Subject: Crop-spraying drone for our field crews

Hello,

We run a crop-protection service for rice and cotton growers. Our crews need an electric multirotor drone that sprays fields too wet or too full-grown for a tractor. We expect to take 100 a year.

It must lift 10 kg of liquid and hover with a full tank for 0.16 hours, drawing no more than 3,950 W. The crews already own 22.2 V, 16 Ah, 15C battery packs with QS8 plugs, and their chargers, so it should run on two of these, at 44.4 V. A pack weighs 1.9 kg and measures up to 185 x 77 x 66 mm. Changing packs must need no tools, and neither must cutting the power from outside.

We set the spray between 2.5 and 3.5 litres a minute, with drops of 0.1 to 0.25 mm at any flow, over a swath of at least 4 m. The drone flies its lines by satellite. If the radio link is lost it must stop spraying and come home by itself.

In flight it may measure 2.2 m at most across the turning blades. For the road it must fold by hand to fit a space 750 mm square in plan. Two people carry it, so with packs and an empty tank it may weigh no more than 20 kg. On the ground the tank and spraying gear must stand at least 100 mm clear of stubble. Expect hard landings with a full tank, at three times the weight.

It works in dust and spray drift at up to 40 °C, with common pesticides in the tank, and is rinsed with a hose every evening.

We assume you have a light-engineering shop with machining, sheet metal, welding, routing and printing, and suppliers for castings, mouldings, formed plastics, rubber, springs, circuit boards and finishing.

Regards,
Field operations

**Design reasoning**

**1. What a full tank asks of the rotors**

The budget is 14.4 kg empty with packs, plus 10 kg of liquid: 24.4 kg, or 239 N. Filled to the brim, the tank holds 112 N, which makes 253 N, so I size for 258 N. With six rotors that is 43 N each in hover. The structure is sized for 85 N at any rotor, the thrust at peak motor torque. A hard landing is 3 x 258 = 774 N, taken on two legs.

**2. Six rotors on an H**

Four larger rotors would fit within 2.2 m, but a quadrotor that loses one can't stay level. With six, I can stop the one opposite and still have 4 x 83 = 332 N against 258 N. That is enough for a short emergency landing, though without control of the heading.

Six radial arms would need six long tubes, each with its own loaded root. Instead, two booms on each side, 380 mm apart, end in a cross tube with one rotor at its middle. Four short arms slant back from the corners. The closest rotor centres are 685 mm apart, and the rotors measure 584 mm, so the tips clear by 101 mm. A 650 mm rotor would leave 35 mm.

**3. Folding three rotors at a time**

Each end frame folds down on two pins, 27 mm below the boom axis. Full thrust makes 85 x 0.483 + 170 x 0.134 = 64 N m at the fold and presses the joint shut. With the pins on top, the latches would carry that moment in every flight.

Two 2,500 N draw latches, 53 mm above the pins, hold 265 N m the other way. A 5 kg frame with all its mass at the end rotor makes 71 N m in a hard landing.

The frames are longer than the legs, so the drone must be folded on a stand.

**4. Arm roots that lock open and folded**

Each arm swings 45° between two 1.9 mm aluminium plates, on a 5 mm pin in bronze bushes. A wing screw passes through the root when the arm is open and through its tail when folded. Thrust makes 85 x 0.482 = 41 N m. The plates, 41.9 mm apart, take it as 980 N each. The screw has play in its hole, so the pin may carry all of it: 980 / (5 x 1.9) = 103 MPa in bearing.

**5. Tubes with cables inside**

Booms, cross tubes and arms are 28.575 mm tube in aluminium 6061-T6. Carbon would save about 40% of tube mass. I choose aluminium because it is equally strong in every direction round the cable windows and under the clamps.

- The arm tube sees 85 x 0.430 / 525 mm³ = 70 MPa where it leaves its root; yield is about 275 MPa. Its wall is 0.9 mm.
- The cross tube has 1.2 mm walls, because two windows lie at mid-span under the rotor. I estimate 169 MPa at their corners in full yaw, still to be tested.
- A turned liner backs each boom past its windows.

**6. Torque on each driven axis**

| Axis | Needed | Available |
|---|---|---|
| Rotor, hover | 1.2 N m at 4,000 rpm | 1.4 N m rated |
| Rotor, full thrust | 2.2 N m at 5,500 rpm | 2.3 N m peak |
| Atomiser | 0.010 N m at 0.875 L/min and 6,000 rpm, before air drag | 0.012 N m rated |
| Pump | 0.05 N m before losses | 0.15 N m rated |

All rotors are driven directly, with two ball bearings in each motor. The blades are moulded in glass-filled nylon and pivot on steel sleeves, so they swing in for transport. I estimate a blade's pull at full speed as 1,500 N; its moulded eye is to be tested by spinning.

All six motors at peak draw about 210 A; the packs give 16 x 15 = 240 A.

**7. Drops that don't depend on pressure**

Through fixed nozzles, going from 2.5 to 3.5 L/min doubles the pressure and changes the drops. Spinning discs set drop size by speed, so flow and drops are adjusted separately. Four 66 mm discs hang under the two end rotors and the two nose rotors, where the downwash spreads the spray.

Liquid runs from the tank's sump through a diaphragm pump, flow meter and manifold to four hoses. Each head has an anti-drip valve with a 1.2 mm orifice. At 3.5 L/min the orifice takes about 2.2 bar and the valve 0.5 bar; the pump is rated at 3.5 bar.

**8. A body that opens from above**

Two plates lie 40 mm apart. The lower one is 1.9 mm aluminium: it carries tank, pump and legs, and cools the speed controllers. The upper one is a 2 mm phenolic lid. The heads of the clamp screws pass through it, so it lifts off with the frame intact.

The packs lie in 189 x 83 mm bays, under straps and a cover on four thumb screws. A loop key in a side wall isolates them. Two satellite antennas, 348 mm apart, give position and heading.

Cables and hoses run inside the tubes, through bushed windows. A frame fold draws 43 mm of each out of the body, where a slack loop holds 50 mm or more to spare.

**9. Legs for stubble**

Four 15.875 mm legs splay by 5.5°. At 387 N a leg sees 95 MPa below its socket, even with no help from the braces. The lowest liquid part, the tank's outlet cap, stands 114 mm up.

**Making, at 100 a year**

- Load-carrying plates: laser cut, with pin holes drilled in a jig.
- Deck and walls: routed laminate, with round reliefs beside the tabs.
- Tubes: sawn from stock, with windows and holes cut afterwards.
- Fold blocks, arm roots, mounts, hubs and controller case: milled aluminium, with inside corners rounded for the cutter.
- Sockets, drop flanges, atomiser cans and caps: turned.
- Blades: injection moulded, 600 of each hand a year; the root is cored from 7 to 3.4 mm.
- Atomiser discs: injection moulded.
- Tank: rotation moulded. Cover: vacuum formed, with sloping walls.
- Tees, window bushes, disc guards and nose box: printed in nylon powder.
- Bought: motors, speed controllers, pump, latches, packs, receivers, valves, plugs and fasteners.

**Assembly and service**

1. Fit posts, boards and speed controllers to the bottom plate.
2. Hang tank, pump, nose box and landing gear.
3. Lay in the body tubes with clamps and fold blocks, then the walls.
4. Close the deck; fit flight controller, packs and cover.
5. Build each end frame aside, thread its cables, pin and latch it.
6. Build each arm aside, pin and lock it.
7. Fit propellers last, then the isolator key.

For service the deck comes off on eight screws, once the cover and packs are out. An atomiser's can comes down on one screw, after its plug is parted.

**Check against the brief**

- 10 kg of liquid: met; full thrust is 498 N against 258 N, or 274 N at 16.5 kg with the tank full to the brim.
- 0.16 h at 3,950 W: not met at the weight I expect, and still to be tested. On the 14.4 kg budget it uses 632 of 710 Wh. At the 16.5 kg estimated below it would draw about 4,470 W and miss both figures. Rotors of 584 x 4,470 / 3,950 = 661 mm would only just reach 3,950 W, so before release it needs those and lighter aluminium parts, to weigh at most 15.5 kg empty with its fold dampers: 3,950 x (25.5 / 26.5)^1.5 = 3,730 W. Arms reset for 80 mm between the tips make it 2.18 m across the corner rotors; motor torque and folded size must then be worked out again.
- Customer's packs at 44.4 V: met; 2 x 22.2 = 44.4 V, and 185 x 77 mm fits the 189 x 83 mm bays.
- Pack change and isolation without tools: met.
- 2.5 to 3.5 L/min: needs 2.2 + 0.5 = 2.7 bar before hose losses. Whether the pump still gives that at 3.5 L/min isn't shown; its maker's curve must confirm it, or a stronger pump is needed. To be tested.
- Drop size and 4 m swath: to be tested.
- Satellite lines and return on lost link: to be tested. There is no compass, so heading depends on satellite reception; how the drone gets down safely without it must be worked out before release.
- 2.2 m across the blades: met, 1.98 m as drawn and 2.18 m with the larger rotors.
- 750 mm square folded: about 650 x 620 mm by geometry, with the blades swung in; the sequence is to be tried. The frames hang 157 mm below the feet, hence the stand, and must be held while unlatched. A hand can slip, so folding safely by hand is not met: before release each frame needs a damper at its fold that lets it sink slowly. A 5 kg frame pulls with at most 5 x 9.81 x 0.483 = 24 N m; a damper for that, and its fixing to the fold blocks, have to be worked out. The model doesn't have these dampers yet, and it still has the 584 mm rotors, the arms set for them and the heavier aluminium parts.
- 20 kg empty: met on the 14.4 kg budget. The aluminium parts may bring it to about 16.5 kg, which is still inside; to be weighed.
- 100 mm clearance: met, 114 mm.
- Landing at three times the weight: the leg tubes hold by calculation, with 95 x 274 / 258 = 101 MPa against a yield of about 275 MPa; glued sockets, printed tees and the tank's welded bosses are to be tested.
- Heat, dust and rinsing: to be tested. The motors are open for cooling, so their maker must confirm that windings and bearings stand drift and a daily hosing, or sealed motors are needed. I estimate 80 °C at the spray board's drivers on a hot day.
- Common pesticides: not shown. The tank is HDPE and the cap and valve seals are FKM, but materials for the wetted parts of pump, flow meter and fittings, the hoses and the level probe's bung must still be chosen to suit the products the crews use, which the customer is to list.
- 100 a year: met by the processes above.

design.py (build123d, millimetres) builds the pieces and their assembly, and ends with product, the parts list, where each made piece names the folder of its shop programs. Its other words: bodies: what moves as one, the first standing still; joins: how the copies of a body hold; joints: a tree, each at 0 in the pose drawn; stops: copies that meet at the end of a range; cables: drawn only; order: each copy with the way it comes from, and how far; show: about six seconds of the product at work; carries: the load of its use; yearly: how many are made in a year; spec: the ratings, loads, sizes and flows of such a product; drives: what moves each axis; tools: tool points with their payload; balances: it walks, flies, swims or balances. Part 1 of 4:

FILE: design.py
"""Six-rotor crop sprayer on a folding H frame. X runs along the booms, the nose is at -Y."""

import math
from collections import defaultdict
from functools import cache

from build123d import *


# ---- Frame
AXIS_Z = 404  # all main tubes lie at this height
BOOM_Y, CROSS_X = 190, 700
TUBE_D, TUBE_WALL = 28.575, 0.9
GLUE_PLAY = 0.2  # on the diameter
TUBE_SEAT, TUBE_GLUE_SEAT = TUBE_D + 0.125, TUBE_D + GLUE_PLAY
TUBE_SPIGOT = TUBE_D - 2 * TUBE_WALL - 0.3  # a drawn bore strays by 0.2
GAP = 40  # between the plates of the body and of the corners
BODY_T = 2
BELLY_T = CORNER_T = 1.9
FLOOR_Z, BELLY_Z, DECK_Z = AXIS_Z - GAP / 2, AXIS_Z - GAP / 2 - BELLY_T, AXIS_Z + GAP / 2 + BODY_T
M3_CLEAR, M4_CLEAR, M6_CLEAR = 3.4, 4.5, 6.6
LEAD_IN, EDGE_BREAK = 0.5, 0.3
GROMMET_D, LEAD_BUSH_D, PHASE_HOLE = 6, 4.5, 9.5  # the holes for the leads' grommets
BODY_WINDOW, WINDOW, WINDOW_R = (32, 19.5), (22, 16), 6  # cable windows in the tubes
CROSS_WALL, CROSS_WINDOW = 1.2, (22, 12.5)  # the cross tube carries its rotor right over two windows
EDGING_WALL, EDGING_LIP, EDGING_REACH = 0.8, (1.2, 1), 2.7  # the bush in each window
CLOCK_AT, CLOCK_HOLE = 15, 3.1  # a screw from below sets each fold block square on its tube
CLAMP_W, CLAMP_T, CLAMP_PITCH, CLAMP_SLIT = 48, 6.35, 40, 2
TAB_L, TAB_PLAY, TAB_RELIEF = 14, 0.2, 2.6

# ---- Body
DECK_X, DECK_Y = 198, BOOM_Y + CLAMP_W / 2
NOTCH_X, NOTCH_Y = 49, 177
BODY_CLAMPS_X = (116, 162)
WINDOW_X = 139
WALL_X, WALL_Y, WALL_TABS_Y = 194.5, 174, (-105, 0, 105)
WALL_WINDOW, WALL_WINDOW_AT, WALL_SLOT, WALL_SLOTS_Y = (22, 16), (70, -5), (30, 5), (-125, 0, 125)
ISOLATOR, ISOLATOR_AT, ISOLATOR_PITCH, ISOLATOR_FLANGE = (31, 14, 20), (-37, 9), 40, 2  # QS8 panel socket in the right wall
LATCH_NOTCH = (12.5, 23)  # the deck lifts past the latches
FLOOR_WINDOW, FLOOR_WINDOWS_X, DRAIN_W, ACCESS_D = (50, 56), (-57, 0, 57), 28, 7
STRIP_T, STRIP_TAB_X, STRIP_TAB = 1.21, 136, (22, 6)
POST_D, POST_THREAD = 6.35, 9
DECK_POSTS, COVER_POST = ((180, 63), (181, 168)), (57, 41)
BATTERY, BATTERY_Y, BATTERY_PLAY, PAD_T = (180, 74, 65), 115, 9, 2  # 6S 16 Ah, sold up to 185 x 77 x 66
STRAP_X, STRAP_W, STRAP_T = 45, 20, 1.2
BUFFER, BUFFER_SQUEEZE, SIDE_BUFFER_X = (10, 30, 10), 0.5, 75
PLUG_HATCH, SIGNAL_SLOT_X = (76, 43), 39  # width, with room for fingers, and inner edge
COVER_H, COVER_T, COVER_EDGE_R = 44, 2, 8
COVER_BASE, COVER_TOP = (110, 60, 172, 52, 18), (86, 80, 150, 26, 12)  # half the wing length, inner and outer edge, half the spine width, corner radius
COVER_RIM, COVER_LEDGE = 3, 10
MAST_X, MAST_PITCH, MAST_FOOT, MAST_SLEEVE, MAST_ROD = 174, 22, (31, 2.5), (13, 36), (5, 60)
MAST_SOCKET, PUCK_D, PUCK_H = 14, 56, 17
LEAD_HOLE = (138, 12)
TIE_SCREWS, TIE_MOUNT = ((-94, 38), (-91, 26), (-120, -76)), (3.2, 8, 1.2)  # for the aerials' leads under the deck
SERVICE_AT, SERVICE_HOLE = (-97, -24), 12
STUB_Y, STUB_D, STUB_H = 197, 26, 62
WHIP_AT, WHIP_D, WHIP_L = (-152, 153), 7, 58

# ---- Boom folds
FOLD_X, FOLD_DROP, BOOM_FOLD = 217, 27.2, 90
BLOCK_W, BLOCK_H, INNER_L, OUTER_L = 45, GAP + 2 * BODY_T, FOLD_X - DECK_X, 14
BLOCK_POCKET, BLOCK_FLOOR, SPIGOT_L, SPIGOT_BORE = (38, 33, 6), 3.5, 30, 22
LUG_R, LUG_W, LUG_PLAY, LUG_ROOT, HEEL_L = 5, 22, 0.1, 8, 8
HEEL_T = FOLD_DROP - BLOCK_H / 2  # the heel lands flat under the inner block, with the end atomisers 20 apart
PIN_D, PIN_PLAY, PIN_HEAD, PIN_GRIP, PIN_GROOVE, PIN_END = 5, 0.04, (7.5, 1.5), 45.6, (4, 0.9), 1.5
LATCH_PIVOT, LATCH_OPEN = (-24, 3.4), 60  # the loop pulls above the pivot, and so holds the lever down

# ---- Corners and arms
BOOM_CLAMPS_X, CROSS_CLAMPS_Y = (656, 720.5), (138, 161)
BOOM_END_X, BOOM_WINDOW_X, CROSS_END_Y = 724, 696, 174
CORNER_OUTLINE = [(729, 131), (729, 251), (699, 272), (649, 223), (649, 166), (673, 160), (673, 131)]
CORNER_WALL_X, CORNER_WALL_Y, CORNER_TABS_Y = 725.4, (131, 251), (150, 232)
CHEEK_AT, CHEEK_L, CHEEK_ANGLE = (710.3, 259.7), 31, -35
CORNER_PLAY = 1  # wall and cheek are this much lower than the clamps, so that the plates close those
PLUG_D, PLUG_L, PLUG_BORE = 22, 27, 18
PLUG_SPIGOT, LINER_BORE = 74, 23  # the plug lines the boom past its windows and under both clamps
ARM_ROOT, ARM_ANGLE, ARM_L, ARM_FOLD = (680, 237), 47, 482, 45
PIVOT_V, KNUCKLE_U, KNUCKLE_V, KNUCKLE_HEEL = 21, 10, 32, 8.9
KNUCKLE_H, SLEEVE_D, SLEEVE_END, ARM_START, KNUCKLE_BORE = 38, 35, 52, -5, 24
KNUCKLE_SLEEVE, KNUCKLE_SCREW_U = 33, 16
PAD_H, PAD_LEAD = GAP - 0.2, 0.6
BUSH_D, BUSH_L, BUSH_FLANGE = 8, 9, (11, 0.9)
LOCK_HOLE, LOCK_L, LOCK_NUT_HOLE = 5.2, 50, 6.4
TAIL_GAP, TAIL_V, TAIL_X = KNUCKLE_BORE, (6, 24), (700, 723)  # the knuckle's forked tail: its root, and the ends of its stop edge

# ---- Rotor heads
DRUM_D, DRUM_TOP, DRUM_BOTTOM, DRUM_WALL, DRUM_ROOF = 68, 10, -15, 2.5, 3
MOUNT_END, MOUNT_NECK, ARM_STOP, MOUNT_SCREW_X = 72, 37, 40, 67
PINCH_L, PINCH_W, PINCH_DROP, PINCH_Z, SLIT_W, SLIT_L = 10, 14, 26.5, -22, 2.4, 24
PASSAGE_D, PASSAGE_Z = 17, -1.6
VENT_W, VENT_H, VENT_PITCH, VENTS, VENT_Z = 2.6, 11, 4.4, 7, -3
LID_CIRCLE, LID_BOSS_R, LID_THREAD, LID_T = 57, 4, 9, 1.52
FLANGE_D, FLANGE_T, FLANGE_SOCKET, LEAD_ANGLE = 64, 8, (24, 3), 170
FLANGE_RECESS, FLANGE_BOSS, FLANGE_SEAT, FLANGE_BORE = (50, 6), (25, 3.8), 3, PASSAGE_D  # the drop tube ends in a boss inside the mount
LEAD_SLOT = 3.2  # the atomiser's lead is laid in from the rim, with its plugs on
MOTOR_D, MOTOR_H, MOTOR_CIRCLE, MOTOR_RELIEF, PHASE_R = 70, 35, 30, 12, 25  # 6215 outrunner, four M4
END_CLAMP_Y, MOTOR_PLATE, POD_W, POD_H, POD_ROOF, POD_SLOT, POD_R = 20, (64, 50, 4.76), 66, 14, 3, (32, 18), 14
HUB_W, HUB_PIVOT, HUB_T, HUB_BLOCK, HUB_CAP_T, HUB_PILOT, HUB_SCREW_Y, HUB_SEAT = 22, 21, 7, 8, 3, 4, 7, 5
HUB_CAP_EDGE = 0.8
ROOT_W, ROOT_T, ROOT_L, BLADE_FOLD = 24, 7, 14, 95  # 1500 N at full speed: 16 MPa across the eye and 55 at its hole, which is 29 in hover
ROOT_WEB, ROOT_RIM, ROOT_BOSS = 3.4, 2.6, 15  # the root is cored from both faces
JOURNAL_D, WASHER_T, SPRING_GAP = 8, 0.5, 0.65  # each blade swings on a sleeve, between shims, under a disc spring
JOURNAL_L = ROOT_T + 2 * WASHER_T + SPRING_GAP
HUB_H = HUB_T + JOURNAL_L - 0.1  # the cap is screwed tight on the sleeves
BLADE_ROWS = [  # from the pivot: leading edge, trailing edge, thickness, pitch angle
    (9, 11, -11, 3.8, 0), (14, 11.3, -11.3, 4, 0), (28, 14, -15, 4.2, 12), (45, 19, -23, 4.2, 19), (70, 22, -28, 3.9, 19),
    (100, 21.5, -27, 3.6, 17), (140, 19, -23, 3.1, 14.5), (180, 16, -18.5, 2.7, 12.5), (220, 12.5, -13.5, 2.2, 10.5),
    (248, 9, -10, 1.8, 9), (263, 4.5, -7.5, 1.5, 9), (271, -1, -6, 1.3, 9)]

# ---- Atomisers, measured up from the tip
DROP_D, DROP_HOLE_DOWN = 19.05, 45
DROP_SEAT = DROP_D + GLUE_PLAY
ARM_TIP_Z, END_TIP_Z = 174, 170
NUT_D, NUT_H = 7.8, 11
DISC_D, DISC_FLAT, DISC_TOP, DISC_T, DISC_RIBS = 66, 11, 37, 1.5, 12
ARBOR_FLAT, CAN_BAND = 1.6, 35
GUARD_Z, GUARD_T, GUARD_COLLAR, GUARD_SEAT = 39.5, 1.2, 6, 32
CAN_D, CAN_BORE, CAN_BOTTOM, CAN_TOP, CAN_FLOOR = 33, 29, 27, 92, 3
CAP_D, CAP_BOTTOM, CAP_SHOULDER, CAP_NECK, CAP_TOP, CAP_SCREW_Z = 38, 80, 98, (28, 22), 109, 86
SPINNER_D, SPINNER_L, SPINNER_PITCH, SPINNER_BOSS = 20, 32, 14, 8.2
FEED_D, FEED_WALL, FEED_R, FEED_Z, FEED_BEND, FEED_ANGLE, FEED_SLANT, FEED_TAIL = 4, 0.5, 12.2, (25, 64), 12, 25, 23.5, 18
LONG_DROP = AXIS_Z + DRUM_BOTTOM + FLANGE_SEAT - ARM_TIP_Z - CAP_SHOULDER
SHORT_DROP = FLOOR_Z - POD_H + FLANGE_SEAT - END_TIP_Z - CAP_SHOULDER

# ---- Landing gear
LEG_AT, LEG_TILT, LEG_D, BRACE_D = (180, 145), 5.5, 15.875, 14.287
SOCKET_FLANGE, SOCKET_D, SOCKET_L, SOCKET_FLOOR, SOCKET_CIRCLE = (33, 7), 19.5, 28, 6, 25
LEG_SEAT = LEG_D + GLUE_PLAY
FOOT_D, FOOT_SOLE, BRACE_Z, RAIL_Y = 20, 5, 95, 78
TEE_WALL, TEE_L, TEE_REACH, TEE_STOP, TEE_PLAY, TEE_SLIT, TEE_EAR = 2.6, 24, 34, 10, 0.3, 2, (11, 10)
LEG_RUN = (BELLY_Z - FOOT_D / 2) / math.cos(math.radians(LEG_TILT))  # socket face to the middle of the foot
LEG_L = LEG_RUN - SOCKET_FLOOR + FOOT_D / 2 - FOOT_SOLE
BRACE_X = LEG_AT[0] + (BELLY_Z - BRACE_Z) * math.tan(math.radians(LEG_TILT))

# ---- Tank, pump and nose box
TANK_X, TANK_Y, TANK_R, TANK_WALL, TANK_GAP = 143, 152, 30, 3, 3.5
TANK_TOP, TANK_WAIST, TANK_SUMP, SUMP_W = BELLY_Z - TANK_GAP, 296, 152, 64
SPOUT_W, SPOUT_Z, FILLER_Y, FILLER, FILLER_BORE = 88, 318, 256, (60, 22), 50
OUTLET, OUTLET_BORE, TANK_RIB = (42, 18), 32, (16, 5)
TANK_BOLT, TANK_BOSS, PROBE_AT, PROBE_HOLE = (117, 129), (24, 14, 12), (-66, 62), 12  # a boss's flange, pilot and depth
BOX_X, BOX_Y, BOX_BOTTOM, BOX_R, BOX_WALL, BOX_SCREWS = 56, (-213, -156), 252, 15, 2, ((50, -174), (44, -207))
PUMP_X, PUMP_Y, PUMP_Z, PUMP_FEET, PUMP_SCREWS_Z = -14, -184, (260, 374), 56, (288, 322)
BRACKET_T, BRACKET_R, BRACKET_Y, BRACKET_W, BRACKET_NECK, BRACKET_L, BRACKET_FLANGE = 1.9, 2, -157, 68, 46, 102, 30
BRACKET_SHOULDER, BRACKET_SCREWS = 45, (32, -169)
PUMP_LEAD, CLINCH_HOLE = (-14, -174), 5.41  # the pump's plug passes its hole
METER_AT, HOSES_X, HOSES_Y, HOSE_SLOT = (34, -181), (15, 26, 37, 48), -164.5, 10

# ---- Boards
BOARD_LIFT, BOARD_R, BOARD_SCREW = 5, 3, 3.2
POWER_BOARD, POWER_HOLES, MOTOR_PLUG_X, MOTOR_PLUGS_Y, BATTERY_PLUG_Y = (96, 124, 1.6), (41, 44), 42, (-24, 0, 24), 52
BATTERY_PINS, MOTOR_PINS = (15, 11, 6.5), (6.5, 5.6, 3.7)  # pitch, pad and hole of QS8 and MR60
AUX_PLUG, SIGNAL_PLUG = (25, 53), (26, -8)
LINK_Y = -30  # between the solder holes of the isolator's leads
ESC, ESC_X, ESCS_Y = (66.5, 38.5, 18.7, 2), 117, (-41, 0, 41)  # the usual case of a 12S 60 A speed controller
SPRAY_BOARD, SPRAY_HOLES, SPRAY_AT = (54, 84, 1.6), (22, 37), (146, 94)
SPRAY_PLUGS_Y, SPRAY_OUTPUTS_X, SPRAY_INPUTS_X, SPRAY_INPUTS_Y = 34, (-13.5, -4.5, 4.5, 13.5), -21, (-16, 0, 16)
DRIVERS_Y, THERMAL_PAD = -24, (36, 14)  # a soft pad takes the atomiser drivers' heat to the bottom plate
FLIGHT_BOARD, FLIGHT_HOLES = (46, 60, 1.6), (19, 26)
FLIGHT_PORTS = {"motors": (1, -8), "spray": (1, 11), "power": (-1, 0), "position": (-1, -12), "radio": (-1, 12)}  # side and Y
CASE, CASE_FLANGE, CASE_FLOOR, CASE_LIFT, CASE_WALL, CASE_BOSS, CASE_PORT = (51, 65, 15), 77, 2, 4, 1.5, 7, (38, 11.5)
CASE_PAD, CASE_GAP = 2, 0.4  # the cap bears on the board first

BELOW = (Align.CENTER, Align.CENTER, Align.MAX)
ABOVE = (Align.CENTER, Align.CENTER, Align.MIN)
SIGNS = [(1, 1), (1, -1), (-1, 1), (-1, -1)]


def sin(degrees):
    return math.sin(math.radians(degrees))


def cos(degrees):
    return math.cos(math.radians(degrees))


def four(x, y):
    return [(sx * x, sy * y) for sx, sy in SIGNS]


def circle_of(diameter, count, start=0):
    return [(diameter / 2 * cos(start + 360 * k / count), diameter / 2 * sin(start + 360 * k / count)) for k in range(count)]


def arm_point(along, across):
    """A place in plan at the +X +Y corner: along the arm from its root, and across it away from the boom."""
    return (ARM_ROOT[0] - along * cos(ARM_ANGLE) + across * sin(ARM_ANGLE), ARM_ROOT[1] + along * sin(ARM_ANGLE) + across * cos(ARM_ANGLE))


def on_arm(x, y):
    """The same the other way: along and across the arm, of a place in plan."""
    dx, dy = x - ARM_ROOT[0], y - ARM_ROOT[1]
    return (dy * sin(ARM_ANGLE) - dx * cos(ARM_ANGLE), dx * sin(ARM_ANGLE) + dy * cos(ARM_ANGLE))


def on_spray_board(x, y):
    """The board lies with its length along X."""
    return (SPRAY_AT[0] - y, SPRAY_AT[1] + x)


def half_section(points):
    """The (radius, z) outline of a turned piece, ready to revolve about Z."""
    return Plane.XZ * Face(Wire.make_polygon([(r, z, 0) for r, z in points]))


def holes(diameter, spots):
    """Round faces at the spots, to add to a sketch or to extrude."""
    return [Pos(x, y) * Face(Wire.make_circle(diameter / 2)) for x, y in spots]


BODY_CLAMP_HOLES = [spot for x in BODY_CLAMPS_X for side in (1, -1) for spot in four(x, BOOM_Y + side * CLAMP_PITCH / 2)]
DECK_HOLES = [spot for post in DECK_POSTS for spot in four(*post)]
POST_HOLES = DECK_HOLES + four(*COVER_POST)
SOCKET_HOLES = [(x + dx, y + dy) for x, y in four(*LEG_AT) for dx, dy in circle_of(SOCKET_CIRCLE, 4, 45)]
BOX_HOLES = [(side * x, y) for side in (1, -1) for x, y in BOX_SCREWS]
BRACKET_HOLES = [(PUMP_X + side * BRACKET_SCREWS[0] / 2, BRACKET_SCREWS[1]) for side in (1, -1)]
HOSE_SLOT_AT, HOSE_SLOT_L = (sum(HOSES_X) / 4, HOSES_Y), HOSES_X[-1] - HOSES_X[0]
ISOLATOR_HOLES = [(ISOLATOR_AT[0] + side * ISOLATOR_PITCH / 2, ISOLATOR_AT[1]) for side in (1, -1)]
WALL_WINDOWS = [(side * WALL_WINDOW_AT[0], WALL_WINDOW_AT[1]) for side in (1, -1)]
BOARD_HOLES = four(*POWER_HOLES) + [on_spray_board(x, y) for x, y in four(*SPRAY_HOLES)]
DECK_LEADS = [(side * LEAD_HOLE[0], LEAD_HOLE[1]) for side in (1, -1)]
MAST_HOLES = four(MAST_X, MAST_PITCH / 2)
CORNER_HOLES = [(x, BOOM_Y + side * CLAMP_PITCH / 2) for x in BOOM_CLAMPS_X for side in (1, -1)] + [
    (CROSS_X + side * CLAMP_PITCH / 2, y) for y in CROSS_CLAMPS_Y for side in (1, -1)]
END_CLAMP_HOLES = four(CLAMP_PITCH / 2, END_CLAMP_Y)
MOTOR_HOLES = circle_of(MOTOR_CIRCLE, 4, 45)


# ================================================================ Body
@cache
def make_deck():
    """A lid on the posts: the heads of the clamp screws pass through it, so it lifts off with the frame left whole."""
    with BuildPart() as part:
        with BuildSketch() as plan:
            Rectangle(2 * DECK_X, 2 * DECK_Y)
            with Locations((0, -DECK_Y)):
                Rectangle(2 * NOTCH_X, 2 * (DECK_Y - NOTCH_Y), mode=Mode.SUBTRACT)
            # Battery bays, each with a hatch to its plug
            with Locations((0, BATTERY_Y), (0, -BATTERY_Y)):
                Rectangle(BATTERY[0] + BATTERY_PLAY, BATTERY[1] + BATTERY_PLAY, mode=Mode.SUBTRACT)
            with Locations((0, PLUG_HATCH[1] + 20), (0, -PLUG_HATCH[1] - 20)):
                Rectangle(PLUG_HATCH[0], 40, mode=Mode.SUBTRACT)
            with Locations(four(DECK_X, BOOM_Y)):
                Rectangle(2 * LATCH_NOTCH[0], LATCH_NOTCH[1], mode=Mode.SUBTRACT)
            fillet(plan.vertices(), 3)
            with Locations((SIGNAL_SLOT_X, 0), (-SIGNAL_SLOT_X, 0)):
                SlotOverall(52, 12, rotation=90, mode=Mode.SUBTRACT)
            with Locations([(side * WALL_X, y) for side in (1, -1) for y in WALL_TABS_Y]):
                SlotCenterToCenter(TAB_L, BODY_T + TAB_PLAY, rotation=90, mode=Mode.SUBTRACT)
            add(holes(M3_CLEAR, POST_HOLES + MAST_HOLES + list(TIE_SCREWS)) + holes(M6_CLEAR, BODY_CLAMP_HOLES + [(0, STUB_Y)]), mode=Mode.SUBTRACT)
            add(holes(GROMMET_D, DECK_LEADS) + holes(SERVICE_HOLE, [SERVICE_AT]), mode=Mode.SUBTRACT)
            # A key reaches the screws of nose box and pump with the deck on
            add(holes(ACCESS_D, BRACKET_HOLES) + holes(ACCESS_D - 3, [(side * BOX_SCREWS[0][0], BOX_SCREWS[0][1] + 1.5) for side in (1, -1)]), mode=Mode.SUBTRACT)
        extrude(amount=BODY_T)
    return part.part


def bottom_plate_plan():
    """The outline, and the openings whose edges a hand or a strap meets."""
    with BuildSketch() as plan:
        RectangleRounded(2 * DECK_X, 2 * DECK_Y, 3)
        with Locations([spot for side in (1, -1) for spot in four(STRAP_X, BATTERY_Y + side * (BATTERY[1] + STRAP_T) / 2)]):
            SlotCenterToCenter(STRAP_W, 3, mode=Mode.SUBTRACT)
        with Locations([(x, side * BATTERY_Y) for side in (1, -1) for x in FLOOR_WINDOWS_X]):  # shut by the battery pads
            RectangleRounded(*FLOOR_WINDOW, 6, mode=Mode.SUBTRACT)
        with Locations(four(WINDOW_X, BOOM_Y)):  # drains, under the tubes
            Circle(DRAIN_W / 2, mode=Mode.SUBTRACT)
        with Locations((0, BOOM_Y)):
            SlotOverall(BATTERY[0], DRAIN_W, mode=Mode.SUBTRACT)
    return plan.sketch


@cache
def make_bottom_plate():
    plan = bottom_plate_plan()
    with BuildPart() as part:
        extrude(plan, amount=BELLY_T)
        chamfer(part.edges().filter_by(Plane.XY), EDGE_BREAK)
        with BuildSketch():
            with Locations([(side * WALL_X, y) for side in (1, -1) for y in WALL_TABS_Y]):
                SlotCenterToCenter(TAB_L, BODY_T + TAB_PLAY, rotation=90)
            with Locations(HOSE_SLOT_AT):
                SlotCenterToCenter(HOSE_SLOT_L, HOSE_SLOT)
            add(holes(M3_CLEAR, BODY_CLAMP_HOLES + POST_HOLES + SOCKET_HOLES + BOX_HOLES + BOARD_HOLES))
            add(holes(M4_CLEAR, BRACKET_HOLES) + holes(PASSAGE_D, [PUMP_LEAD]))
            add(holes(M6_CLEAR, four(*TANK_BOLT) + [WHIP_AT]))
            add(holes(PROBE_HOLE, [PROBE_AT]))
        extrude(amount=BELLY_T, mode=Mode.SUBTRACT)
    return part.part


def tabbed_wall(y0, y1, tabs, plate, play=0.1):
    """A wall between two plates, with tabs through both and a relief beside each tab."""
    with BuildSketch() as wall:
        with Locations(((y0 + y1) / 2, 0)):
            Rectangle(y1 - y0, GAP - play)
        with Locations([(y, 0) for y in tabs]):
            Rectangle(TAB_L, GAP + 2 * plate - 0.2)
        with Locations([(y + a * (TAB_L + TAB_RELIEF) / 2, b * (GAP - play) / 2) for y in tabs for a, b in SIGNS]):
            Circle(TAB_RELIEF / 2, mode=Mode.SUBTRACT)
    return wall.sketch


def end_wall(isolator):
    with BuildPart() as part:
        with BuildSketch():
            add(tabbed_wall(-WALL_Y, WALL_Y, WALL_TABS_Y, BODY_T))
            with Locations(WALL_WINDOWS):  # cooling air for the speed controllers
                RectangleRounded(*WALL_WINDOW, 3, mode=Mode.SUBTRACT)
            with Locations([(y, 0) for y in WALL_SLOTS_Y]):
                SlotOverall(*WALL_SLOT, mode=Mode.SUBTRACT)
            if isolator:
                with Locations(ISOLATOR_AT):
                    RectangleRounded(ISOLATOR[0] + 0.4, ISOLATOR[1] + 0.4, 4, mode=Mode.SUBTRACT)
                add(holes(M3_CLEAR, ISOLATOR_HOLES), mode=Mode.SUBTRACT)
        extrude(amount=BODY_T / 2, both=True)
    return part.part


@cache
def make_end_wall():
    return end_wall(False)


@cache
def make_isolator_wall():
    return end_wall(True)


@cache
def make_splash_wall():
    """Shuts the tail between the strips, ahead of the filler"""
    with BuildPart() as part:
        with BuildSketch():
            RectangleRounded(2 * NOTCH_X + 30, GAP - 0.4, 1.5)
        extrude(amount=BODY_T)
    return part.part


@cache
def make_side_strip():
    with BuildPart() as part:
        with BuildSketch() as plan:
            with Locations((NOTCH_X, 0)):
                Rectangle(FOLD_X - NOTCH_X, BLOCK_H, align=(Align.MIN, Align.CENTER))
            with Locations((STRIP_TAB_X, -BLOCK_H / 2)):
                Rectangle(STRIP_TAB[0], 2 * STRIP_TAB[1])
            fillet(plan.vertices(), 1.5)
        extrude(amount=STRIP_T / 2, both=True)
    return part.part


@cache
def make_tube_clamp():
    """A slit collar: the tube runs along Z, and the plates lie on +Y and -Y."""
    with BuildPart() as part:
        with BuildSketch():
            Rectangle(CLAMP_W, GAP)
            Circle(TUBE_SEAT / 2, mode=Mode.SUBTRACT)
            Rectangle(CLAMP_W, CLAMP_SLIT, align=(Align.MIN, Align.CENTER), mode=Mode.SUBTRACT)
        extrude(amount=CLAMP_T / 2, both=True)
        with BuildSketch(Plane.XZ):
            add(holes(M3_CLEAR, [(CLAMP_PITCH / 2, 0), (-CLAMP_PITCH / 2, 0)]))
        extrude(amount=GAP, both=True, mode=Mode.SUBTRACT)
    return part.part


def tapped(size, depth, through=False):
    """A tapped hole down from z = 0, with the drill's run-out under it."""
    core = {2: 1.6, 3: 2.5, 4: 3.3}[size]
    bottom = depth + 4 * (size - core)
    points = [(0, 0), (size / 2, 0), (size / 2, -depth)]
    points += [(0, -depth)] if through else [(core / 2, -depth), (core / 2, -bottom), (0, -bottom - 0.18 * core)]
    return Solid.revolve(half_section(points), 360, Axis.Z)


@cache
def make_spacer_post():
    with BuildPart() as part:
        Cylinder(POST_D / 2, GAP, align=ABOVE)
        chamfer(part.edges().filter_by(GeomType.CIRCLE), 0.3)
        with Locations(Pos(0, 0, GAP), Rot(180, 0, 0)):
            add(tapped(3, POST_THREAD), mode=Mode.SUBTRACT)
    return part.part


def side_plane(angle):
    """Looks out through a tube's wall, at an angle about X from +Y."""
    return Plane(origin=(0, 0, 0), x_dir=(1, 0, 0), z_dir=(0, cos(angle), sin(angle)))


def tube(diameter, length, windows=(), cross_holes=(), wall=TUBE_WALL):
    """A tube along X from 0. windows: (x, angle, size); cross_holes: (x, angle, diameter), each through one wall."""
    with BuildPart() as part:
        with BuildSketch(Plane.YZ):
            Circle(diameter / 2)
            Circle(diameter / 2 - wall, mode=Mode.SUBTRACT)
        extrude(amount=length)
        for x, angle, size in windows:
            with BuildSketch(side_plane(angle)), Locations((x, 0)):
                RectangleRounded(*size, WINDOW_R)
            extrude(amount=diameter, mode=Mode.SUBTRACT)
        for x, angle, size in cross_holes:
            with BuildSketch(side_plane(angle)), Locations((x, 0)):
                Circle(size / 2)
            extrude(amount=diameter, mode=Mode.SUBTRACT)
    return part.part


def window_bush(size):
    """Lines a window, so that no lead or hose meets its edge. The tube runs along X, and the window looks up."""
    with BuildPart() as part:
        with BuildSketch():
            RectangleRounded(size[0] + 2 * EDGING_LIP[0], size[1] + 2 * EDGING_LIP[0], WINDOW_R + EDGING_LIP[0])
        extrude(amount=TUBE_D)
        Cylinder(TUBE_GLUE_SEAT / 2, 2 * size[0], rotation=(0, 90, 0), mode=Mode.SUBTRACT)
        with BuildSketch():
            RectangleRounded(size[0] - GLUE_PLAY, size[1] - GLUE_PLAY, WINDOW_R - GLUE_PLAY / 2)
        extrude(amount=TUBE_D)
        Cylinder(TUBE_D / 2 - EDGING_REACH, 2 * size[0], rotation=(0, 90, 0), mode=Mode.SUBTRACT)
        Cylinder(TUBE_GLUE_SEAT / 2 + EDGING_LIP[1], 2 * size[0], rotation=(0, 90, 0), mode=Mode.INTERSECT)
        inset = GLUE_PLAY / 2 + EDGING_WALL
        with BuildSketch():
            RectangleRounded(size[0] - 2 * inset, size[1] - 2 * inset, WINDOW_R - inset)
        extrude(amount=TUBE_D, mode=Mode.SUBTRACT)
    return part.part


@cache
def make_window_bush():
    return window_bush(WINDOW)


@cache
def make_body_window_bush():
    return window_bush(BODY_WINDOW)


@cache
def make_cross_window_bush():
    return window_bush(CROSS_WINDOW)


BODY_TUBE_WINDOWS = [(DECK_X + side * WINDOW_X, 0, BODY_WINDOW) for side in (-1, 1)]
BODY_TUBE_HOLES = [(x, -90, CLOCK_HOLE) for x in (CLOCK_AT, 2 * DECK_X - CLOCK_AT)]
BOOM_START = FOLD_X + OUTER_L
BOOM_WINDOWS = [(BOOM_WINDOW_X - BOOM_START, angle, WINDOW) for angle in (0, 180)]  # to the cross tube and to the arm
BOOM_HOLES = [(CLOCK_AT, -90, CLOCK_HOLE)]
CROSS_WINDOWS = [(CROSS_END_Y, angle, CROSS_WINDOW) for angle in (0, -90)]  # down to the atomiser, and out to the motor
ARM_HOLES = [(x - ARM_START, angle, M3_CLEAR) for x in (KNUCKLE_SCREW_U, ARM_L - MOUNT_SCREW_X) for angle in (0, 180)]


@cache
def make_body_tube():
    return tube(TUBE_D, 2 * DECK_X, BODY_TUBE_WINDOWS, BODY_TUBE_HOLES)


@cache
def make_boom():
    return tube(TUBE_D, BOOM_END_X - BOOM_START, BOOM_WINDOWS, BOOM_HOLES)


@cache
def make_cross_tube():
    return tube(TUBE_D, 2 * CROSS_END_Y, CROSS_WINDOWS, wall=CROSS_WALL)


@cache
def make_arm_tube():
    return tube(TUBE_D, ARM_L - ARM_STOP - ARM_START, cross_holes=ARM_HOLES)


def cover_plan(sizes, inset=0.0):
    """The H of the cover: a wing over each battery, and a spine over the flight controller."""
    wing, inner, outer, spine, radius = sizes
    with BuildSketch() as plan:
        with Locations((0, (inner + outer) / 2), (0, -(inner + outer) / 2)):
            Rectangle(2 * (wing - inset), outer - inner - 2 * inset)
        Rectangle(2 * (spine - inset), inner + outer)
        fillet([v for v in plan.vertices() if abs(v.X) > spine + 10], radius - inset)
        fillet([v for v in plan.vertices() if abs(abs(v.X) - spine + inset) < 0.01], 10 + inset)
    return plan.sketch


def cover_form(wall=0.0):
    """The cover's outside, or with wall its inside."""
    slope = (COVER_BASE[0] - COVER_TOP[0]) / COVER_H
    inset = wall * math.hypot(1, slope)
    with BuildPart() as part:
        loft([cover_plan(COVER_BASE, inset).face(), Pos(0, 0, COVER_H - wall) * cover_plan(COVER_TOP, inset - wall * slope).face()], ruled=True)
        fillet(part.faces().sort_by(Axis.Z)[-1].edges(), COVER_EDGE_R - wall)
    return part.part


def cover_rim():
    with BuildSketch() as rim:
        add(cover_plan(COVER_BASE[:3] + (COVER_BASE[3] + COVER_LEDGE - COVER_RIM, COVER_BASE[4]), -COVER_RIM))
    return rim.sketch


@cache
def make_cover():
    outside, inside, rim = cover_form(), cover_form(COVER_T), cover_rim()
    with BuildPart() as part:
        extrude(rim, amount=COVER_T)
        add(outside)
        add(inside, mode=Mode.SUBTRACT)
        extrude(holes(M3_CLEAR, four(*COVER_POST)), amount=COVER_H, mode=Mode.SUBTRACT)
    return part.part


MAST_BASE_PROFILE = [(MAST_FOOT[0] / 2, 0), (MAST_FOOT[0] / 2, MAST_FOOT[1]), (MAST_SLEEVE[0] / 2, MAST_FOOT[1]),
                     (MAST_SLEEVE[0] / 2, MAST_SLEEVE[1] - 4), (4, MAST_SLEEVE[1])]


@cache
def make_mast_base():
    with BuildPart() as part:
        revolve(half_section([(0, 0), *MAST_BASE_PROFILE, (0, MAST_SLEEVE[1])]), Axis.Z)
        with Locations((0, 0, MAST_SLEEVE[1])):
            Cylinder((MAST_ROD[0] + GLUE_PLAY) / 2, MAST_SOCKET, align=BELOW, mode=Mode.SUBTRACT)
        with Locations((0, MAST_PITCH / 2, MAST_FOOT[1]), (0, -MAST_PITCH / 2, MAST_FOOT[1])):
            Cylinder(M3_CLEAR / 2, MAST_FOOT[1], align=BELOW, mode=Mode.SUBTRACT)
    return part.part


@cache
def make_mast_rod():
    with BuildPart() as part:
        Cylinder(MAST_ROD[0] / 2, MAST_ROD[1], align=ABOVE)
    return part.part


@cache
def make_battery_pad():
    with BuildPart() as part:
        with BuildSketch():
            RectangleRounded(BATTERY[0] - 6, BATTERY[1] - 6, 5)
        extrude(amount=PAD_T)
    return part.part


@cache
def make_battery_buffer():  # at the ends and sides of a pack, to take up its tolerance
    with BuildPart() as part:
        with BuildSketch():
            RectangleRounded(*BUFFER[:2], 2)
        extrude(amount=BUFFER[2])
    return part.part


@cache
def make_controller_pad():  # keeps the rotors' shaking from the gyroscope
    with BuildPart() as part:
        with BuildSketch():
            RectangleRounded(CASE[0], CASE_FLANGE, 4)
        extrude(amount=CASE_PAD)
    return part.part


# ================================================================ Boom folds: the pin is under the joint, so thrust shuts it
def fold_lug(side):
    """The side view of a hinge lug. That of the outer block has a heel, which stops the fold."""
    with BuildSketch() as lug:
        with Locations((0, -FOLD_DROP)):
            Circle(LUG_R)
        bottom = -FOLD_DROP - (HEEL_L if side > 0 else LUG_R)
        Polygon((0, -BLOCK_H / 2), (0, bottom), (side * LUG_ROOT, bottom), (side * LUG_ROOT, -BLOCK_H / 2), align=None)
        if side > 0:
            with Locations((0, -FOLD_DROP)):
                Rectangle(HEEL_T, HEEL_L, align=(Align.MAX, Align.MAX))
    return lug.sketch


def fold_block(side, length, screws):
    lug = Plane.XZ * fold_lug(side)
    with BuildPart() as part:
        with BuildSketch(Plane.YZ):
            Rectangle(BLOCK_W, BLOCK_H)
        extrude(amount=side * length)
        with BuildSketch(Plane.YZ.offset(side * length)):
            Circle(TUBE_SPIGOT / 2)
        extrude(amount=side * SPIGOT_L)
        chamfer(part.edges().filter_by(GeomType.CIRCLE).sort_by(Axis.X)[-1 if side > 0 else 0], LEAD_IN)
        with BuildSketch(Plane.YZ):
            RectangleRounded(*BLOCK_POCKET)
        extrude(amount=side * (length - BLOCK_FLOOR), mode=Mode.SUBTRACT)
        with BuildSketch(Plane.YZ):
            Circle(SPIGOT_BORE / 2)
        extrude(amount=side * (length + SPIGOT_L), mode=Mode.SUBTRACT)
        extrude(lug, amount=(LUG_W if side > 0 else BLOCK_W) / 2, both=True)
        if side < 0:
            with Locations((0, 0, -BLOCK_H / 2)):
                Box(4 * LUG_ROOT, LUG_W + 2 * LUG_PLAY, 4 * LUG_R, align=BELOW, mode=Mode.SUBTRACT)
        root = LUG_W / 2 + (TAB_RELIEF / 2 if side > 0 else LUG_PLAY - TAB_RELIEF / 2)
        with BuildSketch(Plane.YZ):  # reliefs, where the other block's lug passes
            add(holes(TAB_RELIEF, [(root, -BLOCK_H / 2), (-root, -BLOCK_H / 2)]))
        extrude(amount=side * (LUG_ROOT + 0.2), mode=Mode.SUBTRACT)
        with BuildSketch(Plane.XZ), Locations((0, -FOLD_DROP)):
            Circle(PIN_D / 2)
        extrude(amount=BLOCK_W, both=True, mode=Mode.SUBTRACT)
        with Locations([(x, y, BLOCK_H / 2) for x, y in screws]):
            Cylinder(1.5, 7, align=BELOW, mode=Mode.SUBTRACT)
        with Locations((side * (length + CLOCK_AT), 0, 0)):
            Cylinder(1.5, TUBE_D / 2, align=BELOW, mode=Mode.SUBTRACT)
    return part.part


LATCH_HOLES = [(-10, 0), (-3.5, 0)]
KEEPER_HOLES = [(4.5, side * 6.5) for side in (1, -1)]


@cache
def make_inner_fold_block():
    return fold_block(-1, INNER_L, LATCH_HOLES)


@cache
def make_outer_fold_block():
    return fold_block(1, OUTER_L, KEEPER_HOLES)


PIN_R, PIN_L = (PIN_D - PIN_PLAY) / 2, PIN_GRIP + PIN_GROOVE[1] + PIN_END


@cache
def make_hinge_pin():
    """Head on z = 0, shank downward, with a groove for a DIN 6799 clip."""
    with BuildPart() as part:
        revolve(half_section([(0, PIN_HEAD[1]), (PIN_HEAD[0] / 2 - 0.4, PIN_HEAD[1]), (PIN_HEAD[0] / 2, PIN_HEAD[1] - 0.4), (PIN_HEAD[0] / 2, 0),
                              (PIN_R, 0), (PIN_R, -PIN_L + LEAD_IN), (PIN_R - LEAD_IN, -PIN_L), (0, -PIN_L)]), Axis.Z)
        with BuildSketch(Plane.XY.offset(-PIN_GRIP)):
            Circle(PIN_D)
            Circle(PIN_GROOVE[0] / 2, mode=Mode.SUBTRACT)
        extrude(amount=-PIN_GROOVE[1], mode=Mode.SUBTRACT)
    return part.part


# ================================================================ Corners and arms
def at_corner(spots):
    return [(x - CROSS_X, y - BOOM_Y) for x, y in spots]


def corner_plate(lock_hole):
    with BuildPart() as part:
        with BuildSketch() as plan:
            Polygon(*at_corner(CORNER_OUTLINE), align=None)
            fillet(plan.vertices(), 3)
            with Locations(at_corner([(CORNER_WALL_X, y) for y in CORNER_TABS_Y])):
                SlotCenterToCenter(TAB_L, BODY_T + TAB_PLAY, rotation=90, mode=Mode.SUBTRACT)
            with Locations(at_corner([CHEEK_AT])):
                SlotCenterToCenter(TAB_L, BODY_T + TAB_PLAY, rotation=CHEEK_ANGLE, mode=Mode.SUBTRACT)
            add(holes(M3_CLEAR, at_corner(CORNER_HOLES)), mode=Mode.SUBTRACT)
            add(holes(PIN_D, at_corner([arm_point(0, -PIVOT_V)])), mode=Mode.SUBTRACT)
            add(holes(lock_hole, at_corner([arm_point(0, PIVOT_V)])), mode=Mode.SUBTRACT)
        extrude(amount=CORNER_T / 2, both=True)
    return part.part


@cache
def make_corner_plate():
    return corner_plate(LOCK_HOLE)


@cache
def make_lower_corner_plate():
    """Carries the clinch nut of the arm's lock."""
    return corner_plate(LOCK_NUT_HOLE)


@cache
def make_corner_wall():
    with BuildPart() as part:
        with BuildSketch():
            add(tabbed_wall(*(y - BOOM_Y for y in CORNER_WALL_Y), [y - BOOM_Y for y in CORNER_TABS_Y], CORNER_T, CORNER_PLAY))
            Circle(PLUG_D / 2 + 0.25, mode=Mode.SUBTRACT)
        extrude(amount=BODY_T / 2, both=True)
    return part.part


@cache
def make_corner_cheek():
    """Closes the corner behind the arm's lock."""
    with BuildPart() as part:
        extrude(tabbed_wall(-CHEEK_L / 2, CHEEK_L / 2, [0], CORNER_T, CORNER_PLAY), amount=BODY_T / 2, both=True)
    return part.part


PLUG_PROFILE = [(TUBE_SPIGOT / 2 - LEAD_IN, -PLUG_SPIGOT), (TUBE_SPIGOT / 2, LEAD_IN - PLUG_SPIGOT), (TUBE_SPIGOT / 2, 0), (PLUG_D / 2, 0),
                (PLUG_D / 2, PLUG_L - 1.5), (PLUG_D / 2 - 1.5, PLUG_L)]
LINER_END = -2


@cache
def make_boom_plug():
    with BuildPart() as part:
        revolve(half_section([(0, -PLUG_SPIGOT), *PLUG_PROFILE, (0, PLUG_L)]), Axis.Z)
        with Locations((0, 0, PLUG_L - 2)):  # hollow
            Cylinder(PLUG_BORE / 2, PLUG_L + PLUG_SPIGOT, align=BELOW, mode=Mode.SUBTRACT)
        with Locations((0, 0, LINER_END)):
            Cylinder(LINER_BORE / 2, PLUG_SPIGOT, align=BELOW, mode=Mode.SUBTRACT)
        with BuildSketch(Plane.XZ), Locations((0, BOOM_WINDOW_X - BOOM_END_X)):
            RectangleRounded(*WINDOW, WINDOW_R, rotation=90)
        extrude(amount=TUBE_D, both=True, mode=Mode.SUBTRACT)
    return part.part


LOCK_HOLES = [(-2 * PIVOT_V * sin(angle), 2 * PIVOT_V * cos(angle) - PIVOT_V) for angle in (0, ARM_FOLD)]  # for flight, and folded


@cache
def make_arm_knuckle():
    """X runs along the arm, and it pivots at -Y. The wing screw passes through it in flight, and through its tail when it is folded.
    The pads run on over the tail, so that the screw draws the plates onto metal at either hole.
    The tail stops on the outer boom clamp with the flight hole in line; the cables pass between its two leaves."""
    heel, tip = (on_arm(x, BOOM_Y + CLAMP_W / 2) for x in TAIL_X)
    with BuildPart() as part:
        with BuildSketch() as plan:
            with Locations((0, -PIVOT_V - KNUCKLE_HEEL)):
                Rectangle(2 * KNUCKLE_U, PIVOT_V + KNUCKLE_HEEL + KNUCKLE_V, align=(Align.CENTER, Align.MIN))
            fillet(plan.vertices().group_by(Axis.Y)[0].sort_by(Axis.X)[0], KNUCKLE_HEEL)
            fillet(plan.vertices().group_by(Axis.Y)[-1], 2)
        extrude(amount=PAD_H / 2, both=True)
        with Locations([(0, 0, side * GAP / 2) for side in (1, -1)]):
            Box(4 * KNUCKLE_U, 4 * PIVOT_V, GAP - KNUCKLE_H, align=(Align.CENTER, Align.MAX, Align.CENTER), mode=Mode.SUBTRACT)
        with BuildSketch(Plane.YZ):
            Circle(KNUCKLE_SLEEVE / 2)
        extrude(amount=SLEEVE_END)
        with BuildSketch(Plane.XY.offset(TAIL_GAP / 2), Plane.XY.offset(-PAD_H / 2)) as tail:
            Polygon((-KNUCKLE_U, TAIL_V[0]), (-KNUCKLE_U, TAIL_V[1]), tip, heel, align=None)
            with Locations((-KNUCKLE_U, 0)):
                Rectangle(2, KNUCKLE_V - 2, align=(Align.MIN, Align.MIN))
            fillet([v for v in tail.vertices() if abs(v.X + KNUCKLE_U) < 0.01 and TAIL_V[0] - 1 < v.Y < TAIL_V[1] + 1], 3.5)
            fillet(tail.vertices().sort_by_distance(heel)[0], 7)
            fillet(tail.vertices().sort_by_distance(tip)[0], 2)
        extrude(amount=(PAD_H - TAIL_GAP) / 2)
        levels = part.edges().filter_by(Plane.XY).group_by(Axis.Z)
        chamfer([edge for edge in levels[0] + levels[-1] if edge.center().Y > 0.01], PAD_LEAD)  # leads the pads in between the plates
        extrude(holes(LOCK_HOLE, LOCK_HOLES), amount=GAP, both=True, mode=Mode.SUBTRACT)
        bore = [(0, -KNUCKLE_U), (KNUCKLE_BORE / 2, -KNUCKLE_U), (KNUCKLE_BORE / 2, ARM_START), (TUBE_GLUE_SEAT / 2, ARM_START),
                (TUBE_GLUE_SEAT / 2, SLEEVE_END - LEAD_IN), (TUBE_GLUE_SEAT / 2 + LEAD_IN, SLEEVE_END), (0, SLEEVE_END)]
        revolve(Rot(0, 90, 0) * half_section(bore), Axis.X, mode=Mode.SUBTRACT)
        with Locations((0, -PIVOT_V)):
            Cylinder(BUSH_D / 2, GAP, mode=Mode.SUBTRACT)
        with BuildSketch(Plane.XZ), Locations((KNUCKLE_SCREW_U, 0)):
            Circle(1.5)
        extrude(amount=-SLEEVE_D, mode=Mode.SUBTRACT)
    return part.part


BUSH_PROFILE = [(BUSH_FLANGE[0] / 2, BUSH_FLANGE[1]), (BUSH_FLANGE[0] / 2, 0), (BUSH_D / 2 + 0.015, 0), (BUSH_D / 2 + 0.015, LEAD_IN - BUSH_L), (BUSH_D / 2 - 0.3, -BUSH_L)]


@cache
def make_pivot_bush():  # pressed in 0.03 tight, and shut in by its flange
    with BuildPart() as part:
        revolve(half_section([(PIN_D / 2, BUSH_FLANGE[1]), *BUSH_PROFILE, (PIN_D / 2, -BUSH_L)]), Axis.Z)
    return part.part


def bay_plan(outline, start):
    """The room for leads and hose inside an outline, with four bosses for the lid's screws."""
    with BuildSketch() as plan:
        add(outline)
        add(holes(2 * LID_BOSS_R, circle_of(LID_CIRCLE, 4, start)), mode=Mode.SUBTRACT)
        fillet([v for v in plan.vertices() if min(math.dist((v.X, v.Y), spot) for spot in circle_of(LID_CIRCLE, 4, start)) < LID_BOSS_R + 0.01
                and math.hypot(v.X, v.Y) > LID_CIRCLE / 2 + 1], 3.3)
    return plan.sketch

@cache
def make_arm_mount():
    """The motor stands on Z; the arm comes from -X and is pinched in the slit sleeve."""
    bay = bay_plan(Circle(DRUM_D / 2 - DRUM_WALL), 45)
    with BuildPart() as part:
        with BuildSketch(Plane.XY.offset(DRUM_BOTTOM)) as plan:
            Circle(DRUM_D / 2)
            Rectangle(MOUNT_NECK, SLEEVE_D, align=(Align.MAX, Align.CENTER))
            fillet([v for v in plan.vertices() if -MOUNT_NECK + 1 < v.X < -1], 8)
        extrude(amount=DRUM_TOP - DRUM_BOTTOM)
        with BuildSketch(Plane.YZ.offset(-MOUNT_END)) as sleeve:
            Circle(SLEEVE_D / 2)
            Rectangle(PINCH_W, PINCH_DROP, align=(Align.CENTER, Align.MAX))
            fillet([v for v in sleeve.vertices() if -SLEEVE_D / 2 < v.Y < -1], 3.3)
        extrude(amount=MOUNT_END - MOUNT_NECK)
        with Locations((PINCH_L - MOUNT_END, 0, -SLEEVE_D / 2)):
            Box(MOUNT_END, SLEEVE_D, PINCH_DROP, align=(Align.MIN, Align.CENTER, Align.MAX), mode=Mode.SUBTRACT)
        bore = [(0, -MOUNT_END), (TUBE_SEAT / 2 + LEAD_IN, -MOUNT_END), (TUBE_SEAT / 2, LEAD_IN - MOUNT_END), (TUBE_SEAT / 2, -ARM_STOP), (0, -ARM_STOP)]
        revolve(Rot(0, 90, 0) * half_section(bore), Axis.X, mode=Mode.SUBTRACT)
        with BuildSketch(Plane.YZ.offset(-ARM_STOP)), Locations((0, PASSAGE_Z)):
            Circle(PASSAGE_D / 2)
        extrude(amount=12, mode=Mode.SUBTRACT)
        extrude(Pos(0, 0, DRUM_BOTTOM) * bay, amount=DRUM_TOP - DRUM_ROOF - DRUM_BOTTOM, mode=Mode.SUBTRACT)
        extrude(holes(M4_CLEAR, MOTOR_HOLES) + holes(MOTOR_RELIEF, [(0, 0)]) + holes(PHASE_HOLE, [(PHASE_R, 0)]), amount=DRUM_TOP, mode=Mode.SUBTRACT)
        with Locations([Pos(x, y, DRUM_BOTTOM) * Rot(180, 0, 0) for x, y in circle_of(LID_CIRCLE, 4, 45)]):
            add(tapped(3, LID_THREAD), mode=Mode.SUBTRACT)
        with BuildSketch(Plane.XZ), Locations((0, VENT_Z)), GridLocations(VENT_PITCH, 0, VENTS, 1):
            SlotOverall(VENT_H, VENT_W, rotation=90)
        extrude(amount=DRUM_D, both=True, mode=Mode.SUBTRACT)
        with BuildSketch(), Locations((-MOUNT_END, 0)):
            SlotOverall(2 * SLIT_L, SLIT_W)
        extrude(amount=-PINCH_DROP, mode=Mode.SUBTRACT)
        with BuildSketch(Plane.XZ):
            add(holes(3, [(-MOUNT_SCREW_X, 0)]) + holes(M3_CLEAR, [(-MOUNT_SCREW_X, PINCH_Z)]))
        extrude(amount=SLEEVE_D, mode=Mode.SUBTRACT)
        extrude(Plane.XZ * holes(3, [(-MOUNT_SCREW_X, PINCH_Z)])[0], amount=-PINCH_W, mode=Mode.SUBTRACT)
    return part.part


@cache
def make_mount_lid():
    with BuildPart() as part:
        with BuildSketch():
            Circle(DRUM_D / 2 - 1)
            add(holes(M3_CLEAR, circle_of(LID_CIRCLE, 4, 45)), mode=Mode.SUBTRACT)
        extrude(amount=-LID_T)
    return part.part


FLANGE_PROFILE = [(FLANGE_D / 2, 0), (FLANGE_D / 2, 1 - FLANGE_T), (FLANGE_D / 2 - 1, -FLANGE_T), (FLANGE_SOCKET[0] / 2, -FLANGE_T),
                  (FLANGE_SOCKET[0] / 2, -FLANGE_T - FLANGE_SOCKET[1])]
FLANGE_BORE_PROFILE = [(DROP_SEAT / 2 + LEAD_IN, -FLANGE_T - FLANGE_SOCKET[1]), (DROP_SEAT / 2, LEAD_IN - FLANGE_T - FLANGE_SOCKET[1]), (DROP_SEAT / 2, FLANGE_SEAT), (FLANGE_BORE / 2, FLANGE_SEAT)]
FLANGE_RECESS_PROFILE = [(FLANGE_BORE / 2, FLANGE_BOSS[1]), (FLANGE_BOSS[0] / 2, FLANGE_BOSS[1]), (FLANGE_BOSS[0] / 2, -FLANGE_RECESS[1]),
                         (FLANGE_RECESS[0] / 2, -FLANGE_RECESS[1]), (FLANGE_RECESS[0] / 2, 0)]
LEAD_SPOT = circle_of(LID_CIRCLE - 1, 1, LEAD_ANGLE)[0]


@cache
def make_drop_flange():
    """Closes a mount from below and carries the drop tube."""
    with BuildPart() as part:
        revolve(half_section(FLANGE_PROFILE + FLANGE_BORE_PROFILE + FLANGE_RECESS_PROFILE), Axis.Z)
        extrude(holes(M3_CLEAR, circle_of(LID_CIRCLE, 4, 45)) + holes(LEAD_BUSH_D, [LEAD_SPOT]), amount=-FLANGE_T, mode=Mode.SUBTRACT)
        with BuildSketch(), Locations(LEAD_SPOT):
            Rectangle(FLANGE_D / 4, LEAD_SLOT, rotation=LEAD_ANGLE, align=(Align.MIN, Align.CENTER))
        extrude(amount=-FLANGE_T, mode=Mode.SUBTRACT)
    return part.part


@cache
def make_motor_plate():
    with BuildPart() as part:
        with BuildSketch():
            RectangleRounded(*MOTOR_PLATE[:2], 6)
            add(holes(3, END_CLAMP_HOLES) + holes(M4_CLEAR, MOTOR_HOLES) + holes(MOTOR_RELIEF, [(0, 0)]) + holes(PHASE_HOLE, [(PHASE_R, 0)]), mode=Mode.SUBTRACT)
        extrude(amount=MOTOR_PLATE[2])
    return part.part


@cache
def make_end_pod():
    """Carries the drop flange under the cross tube; the flange shuts its round bay."""
    bay = bay_plan(Circle(DRUM_D / 2 - DRUM_WALL), 0)
    with BuildPart() as part:
        with BuildSketch():
            RectangleRounded(POD_W, POD_W, POD_R)
        extrude(amount=-POD_H)
        extrude(Pos(0, 0, -POD_ROOF) * bay, amount=-POD_H, mode=Mode.SUBTRACT)
        with BuildSketch():
            SlotOverall(*POD_SLOT, rotation=90)
            add(holes(M3_CLEAR, END_CLAMP_HOLES) + holes(3, circle_of(LID_CIRCLE, 4)))
        extrude(amount=-POD_H, mode=Mode.SUBTRACT)
    return part.part


# ================================================================ Propellers
@cache
def make_hub():
    with BuildPart() as part:
        with BuildSketch():
            SlotCenterToCenter(2 * HUB_PIVOT, HUB_W)
        extrude(amount=HUB_T)
        Box(2 * HUB_BLOCK, HUB_W, HUB_H, align=ABOVE)
        extrude(holes(4, [(HUB_PIVOT, 0), (-HUB_PIVOT, 0)]) + holes(HUB_PILOT, [(0, 0)]), amount=HUB_H, mode=Mode.SUBTRACT)
        with Locations((0, HUB_SCREW_Y, HUB_H), (0, -HUB_SCREW_Y, HUB_H)):  # under the cap
            CounterBoreHole(M3_CLEAR / 2, 3.1, HUB_H - HUB_SEAT)
    return part.part


@cache
def make_hub_cap():
    with BuildPart() as part:
        with BuildSketch():
            SlotCenterToCenter(2 * HUB_PIVOT, HUB_W - 4)
            add(holes(4.1, [(HUB_PIVOT, 0), (-HUB_PIVOT, 0)]) + holes(7, [(0, 0)]), mode=Mode.SUBTRACT)
        extrude(amount=HUB_CAP_T)
        chamfer(part.faces().sort_by(Axis.Z)[-1].outer_wire().edges(), HUB_CAP_EDGE)
    return part.part


@cache
def make_blade_sleeve():
    with BuildPart() as part:
        Cylinder(JOURNAL_D / 2, JOURNAL_L, align=ABOVE)
        Cylinder(2.05, JOURNAL_L, align=ABOVE, mode=Mode.SUBTRACT)
    return part.part


def aerofoil(x, lead, trail, thick, pitch, hand):
    """A cambered section of the blade; hand 1 leads with +Y."""
    points = []
    for k in range(16):
        s, t = sin(22.5 * k), cos(22.5 * k)
        y = (lead + trail) / 2 + s * (lead - trail) / 2
        camber = 0.0018 * pitch * (lead - trail) * t * t
        points.append(Vector(x, hand * y, y * math.tan(math.radians(pitch)) + camber + thick / 2 * t * (1 + 0.15 * s) * (1 + 0.5 * s**4)))
    return Wire([Edge.make_spline(points, periodic=True, parameters=list(range(17)))])


def blade(hand):
    """Blades are weighed and paired to 0.1 g, and each propeller is balanced on its hub."""
    wing = Solid.make_loft([aerofoil(*row, hand) for row in BLADE_ROWS])
    with BuildPart() as part:
        with BuildSketch() as root:
            Circle(ROOT_W / 2)
            Rectangle(ROOT_L, ROOT_W, align=(Align.MIN, Align.CENTER))
            fillet(root.vertices().group_by(Axis.X)[-1], 1)
        extrude(amount=ROOT_T / 2, both=True)
        with BuildSketch(Plane.XY.offset(ROOT_WEB / 2), Plane.XY.offset(-ROOT_T / 2)):
            Circle(ROOT_W / 2 - ROOT_RIM)
            Rectangle(ROOT_L, ROOT_W - 2 * ROOT_RIM, align=(Align.MIN, Align.CENTER))
            Circle(ROOT_BOSS / 2, mode=Mode.SUBTRACT)
        extrude(amount=(ROOT_T - ROOT_WEB) / 2, mode=Mode.SUBTRACT)
        fillet([e for e in part.edges().filter_by(Plane.XY) if abs(abs(e.center().Z) - ROOT_WEB / 2) < 0.01 and e.center().X < ROOT_L - 1], 0.8)
        add(wing)
        Cylinder(JOURNAL_D / 2 + 0.1, 2 * ROOT_T, mode=Mode.SUBTRACT)
    return part.part


@cache
def make_left_blade():  # turns anticlockwise, seen from above
    return blade(1)


@cache
def make_right_blade():
    return blade(-1)


# ================================================================ Atomisers
DROP_HOLES = [(DROP_HOLE_DOWN, 0, GROMMET_D)]


@cache
def make_long_drop_tube():
    return tube(DROP_D, LONG_DROP, cross_holes=DROP_HOLES)


@cache
def make_short_drop_tube():
    return tube(DROP_D, SHORT_DROP, cross_holes=DROP_HOLES)


CAP_PROFILE = [(CAP_D / 2, CAP_BOTTOM), (CAP_D / 2, CAP_SHOULDER - 1.5), (CAP_D / 2 - 1.5, CAP_SHOULDER), (CAP_NECK[0] / 2, CAP_SHOULDER), (CAP_NECK[1] / 2, CAP_TOP)]
CAP_SOCKET_PROFILE = [(DROP_SEAT / 2 + LEAD_IN, CAP_TOP), (DROP_SEAT / 2, CAP_TOP - LEAD_IN), (DROP_SEAT / 2, CAP_SHOULDER), (FLANGE_BORE / 2, CAP_SHOULDER)]
CAP_SKIRT_PROFILE = [(FLANGE_BORE / 2, CAN_TOP + 3), (CAN_BORE / 2, CAN_TOP + 3), (CAN_BORE / 2, CAN_TOP), (CAN_BAND / 2 + 0.05, CAN_TOP),
                     (CAN_BAND / 2 + 0.05, CAP_BOTTOM + LEAD_IN), (CAN_BAND / 2 + 0.05 + LEAD_IN, CAP_BOTTOM)]


@cache
def make_atomiser_cap():
    with BuildPart() as part:
        revolve(half_section(CAP_PROFILE + CAP_SOCKET_PROFILE + CAP_SKIRT_PROFILE), Axis.Z)
        extrude(Plane.XZ * holes(M3_CLEAR, [(0, CAP_SCREW_Z)])[0], amount=-CAP_D, mode=Mode.SUBTRACT)
    return part.part


CAN_PROFILE = [(GUARD_SEAT / 2 - LEAD_IN, CAN_BOTTOM), (GUARD_SEAT / 2, CAN_BOTTOM + LEAD_IN), (GUARD_SEAT / 2, GUARD_Z), (CAN_D / 2, GUARD_Z),
               (CAN_D / 2, CAP_BOTTOM + 1), (CAN_BAND / 2, CAP_BOTTOM + 1), (CAN_BAND / 2, CAN_TOP - LEAD_IN), (CAN_BAND / 2 - LEAD_IN, CAN_TOP)]
CAN_BORE_PROFILE = [(CAN_BORE / 2, CAN_TOP), (CAN_BORE / 2, CAN_BOTTOM + CAN_FLOOR), (SPINNER_BOSS / 2, CAN_BOTTOM + CAN_FLOOR), (SPINNER_BOSS / 2, CAN_BOTTOM)]
SPINNER_HOLES = [(0, SPINNER_PITCH / 2), (0, -SPINNER_PITCH / 2)]
CAN_DRAIN = (-FEED_R, 0)


@cache
def make_atomiser_can():
    with BuildPart() as part:
        revolve(half_section(CAN_PROFILE + CAN_BORE_PROFILE), Axis.Z)
        extrude(holes(2.4, SPINNER_HOLES + [CAN_DRAIN]) + holes(FEED_D + GLUE_PLAY, [(FEED_R, 0)]), amount=CAN_BOTTOM + CAN_FLOOR, mode=Mode.SUBTRACT)
        extrude(Plane.XZ * holes(3, [(0, CAP_SCREW_Z)])[0], amount=-CAP_D, mode=Mode.SUBTRACT)
    return part.part


FEED_END = (FEED_R - 2 * FEED_BEND * (1 - cos(FEED_ANGLE)) - FEED_SLANT * sin(FEED_ANGLE),
            FEED_Z[1] + 2 * FEED_BEND * sin(FEED_ANGLE) + FEED_SLANT * cos(FEED_ANGLE) + FEED_TAIL)
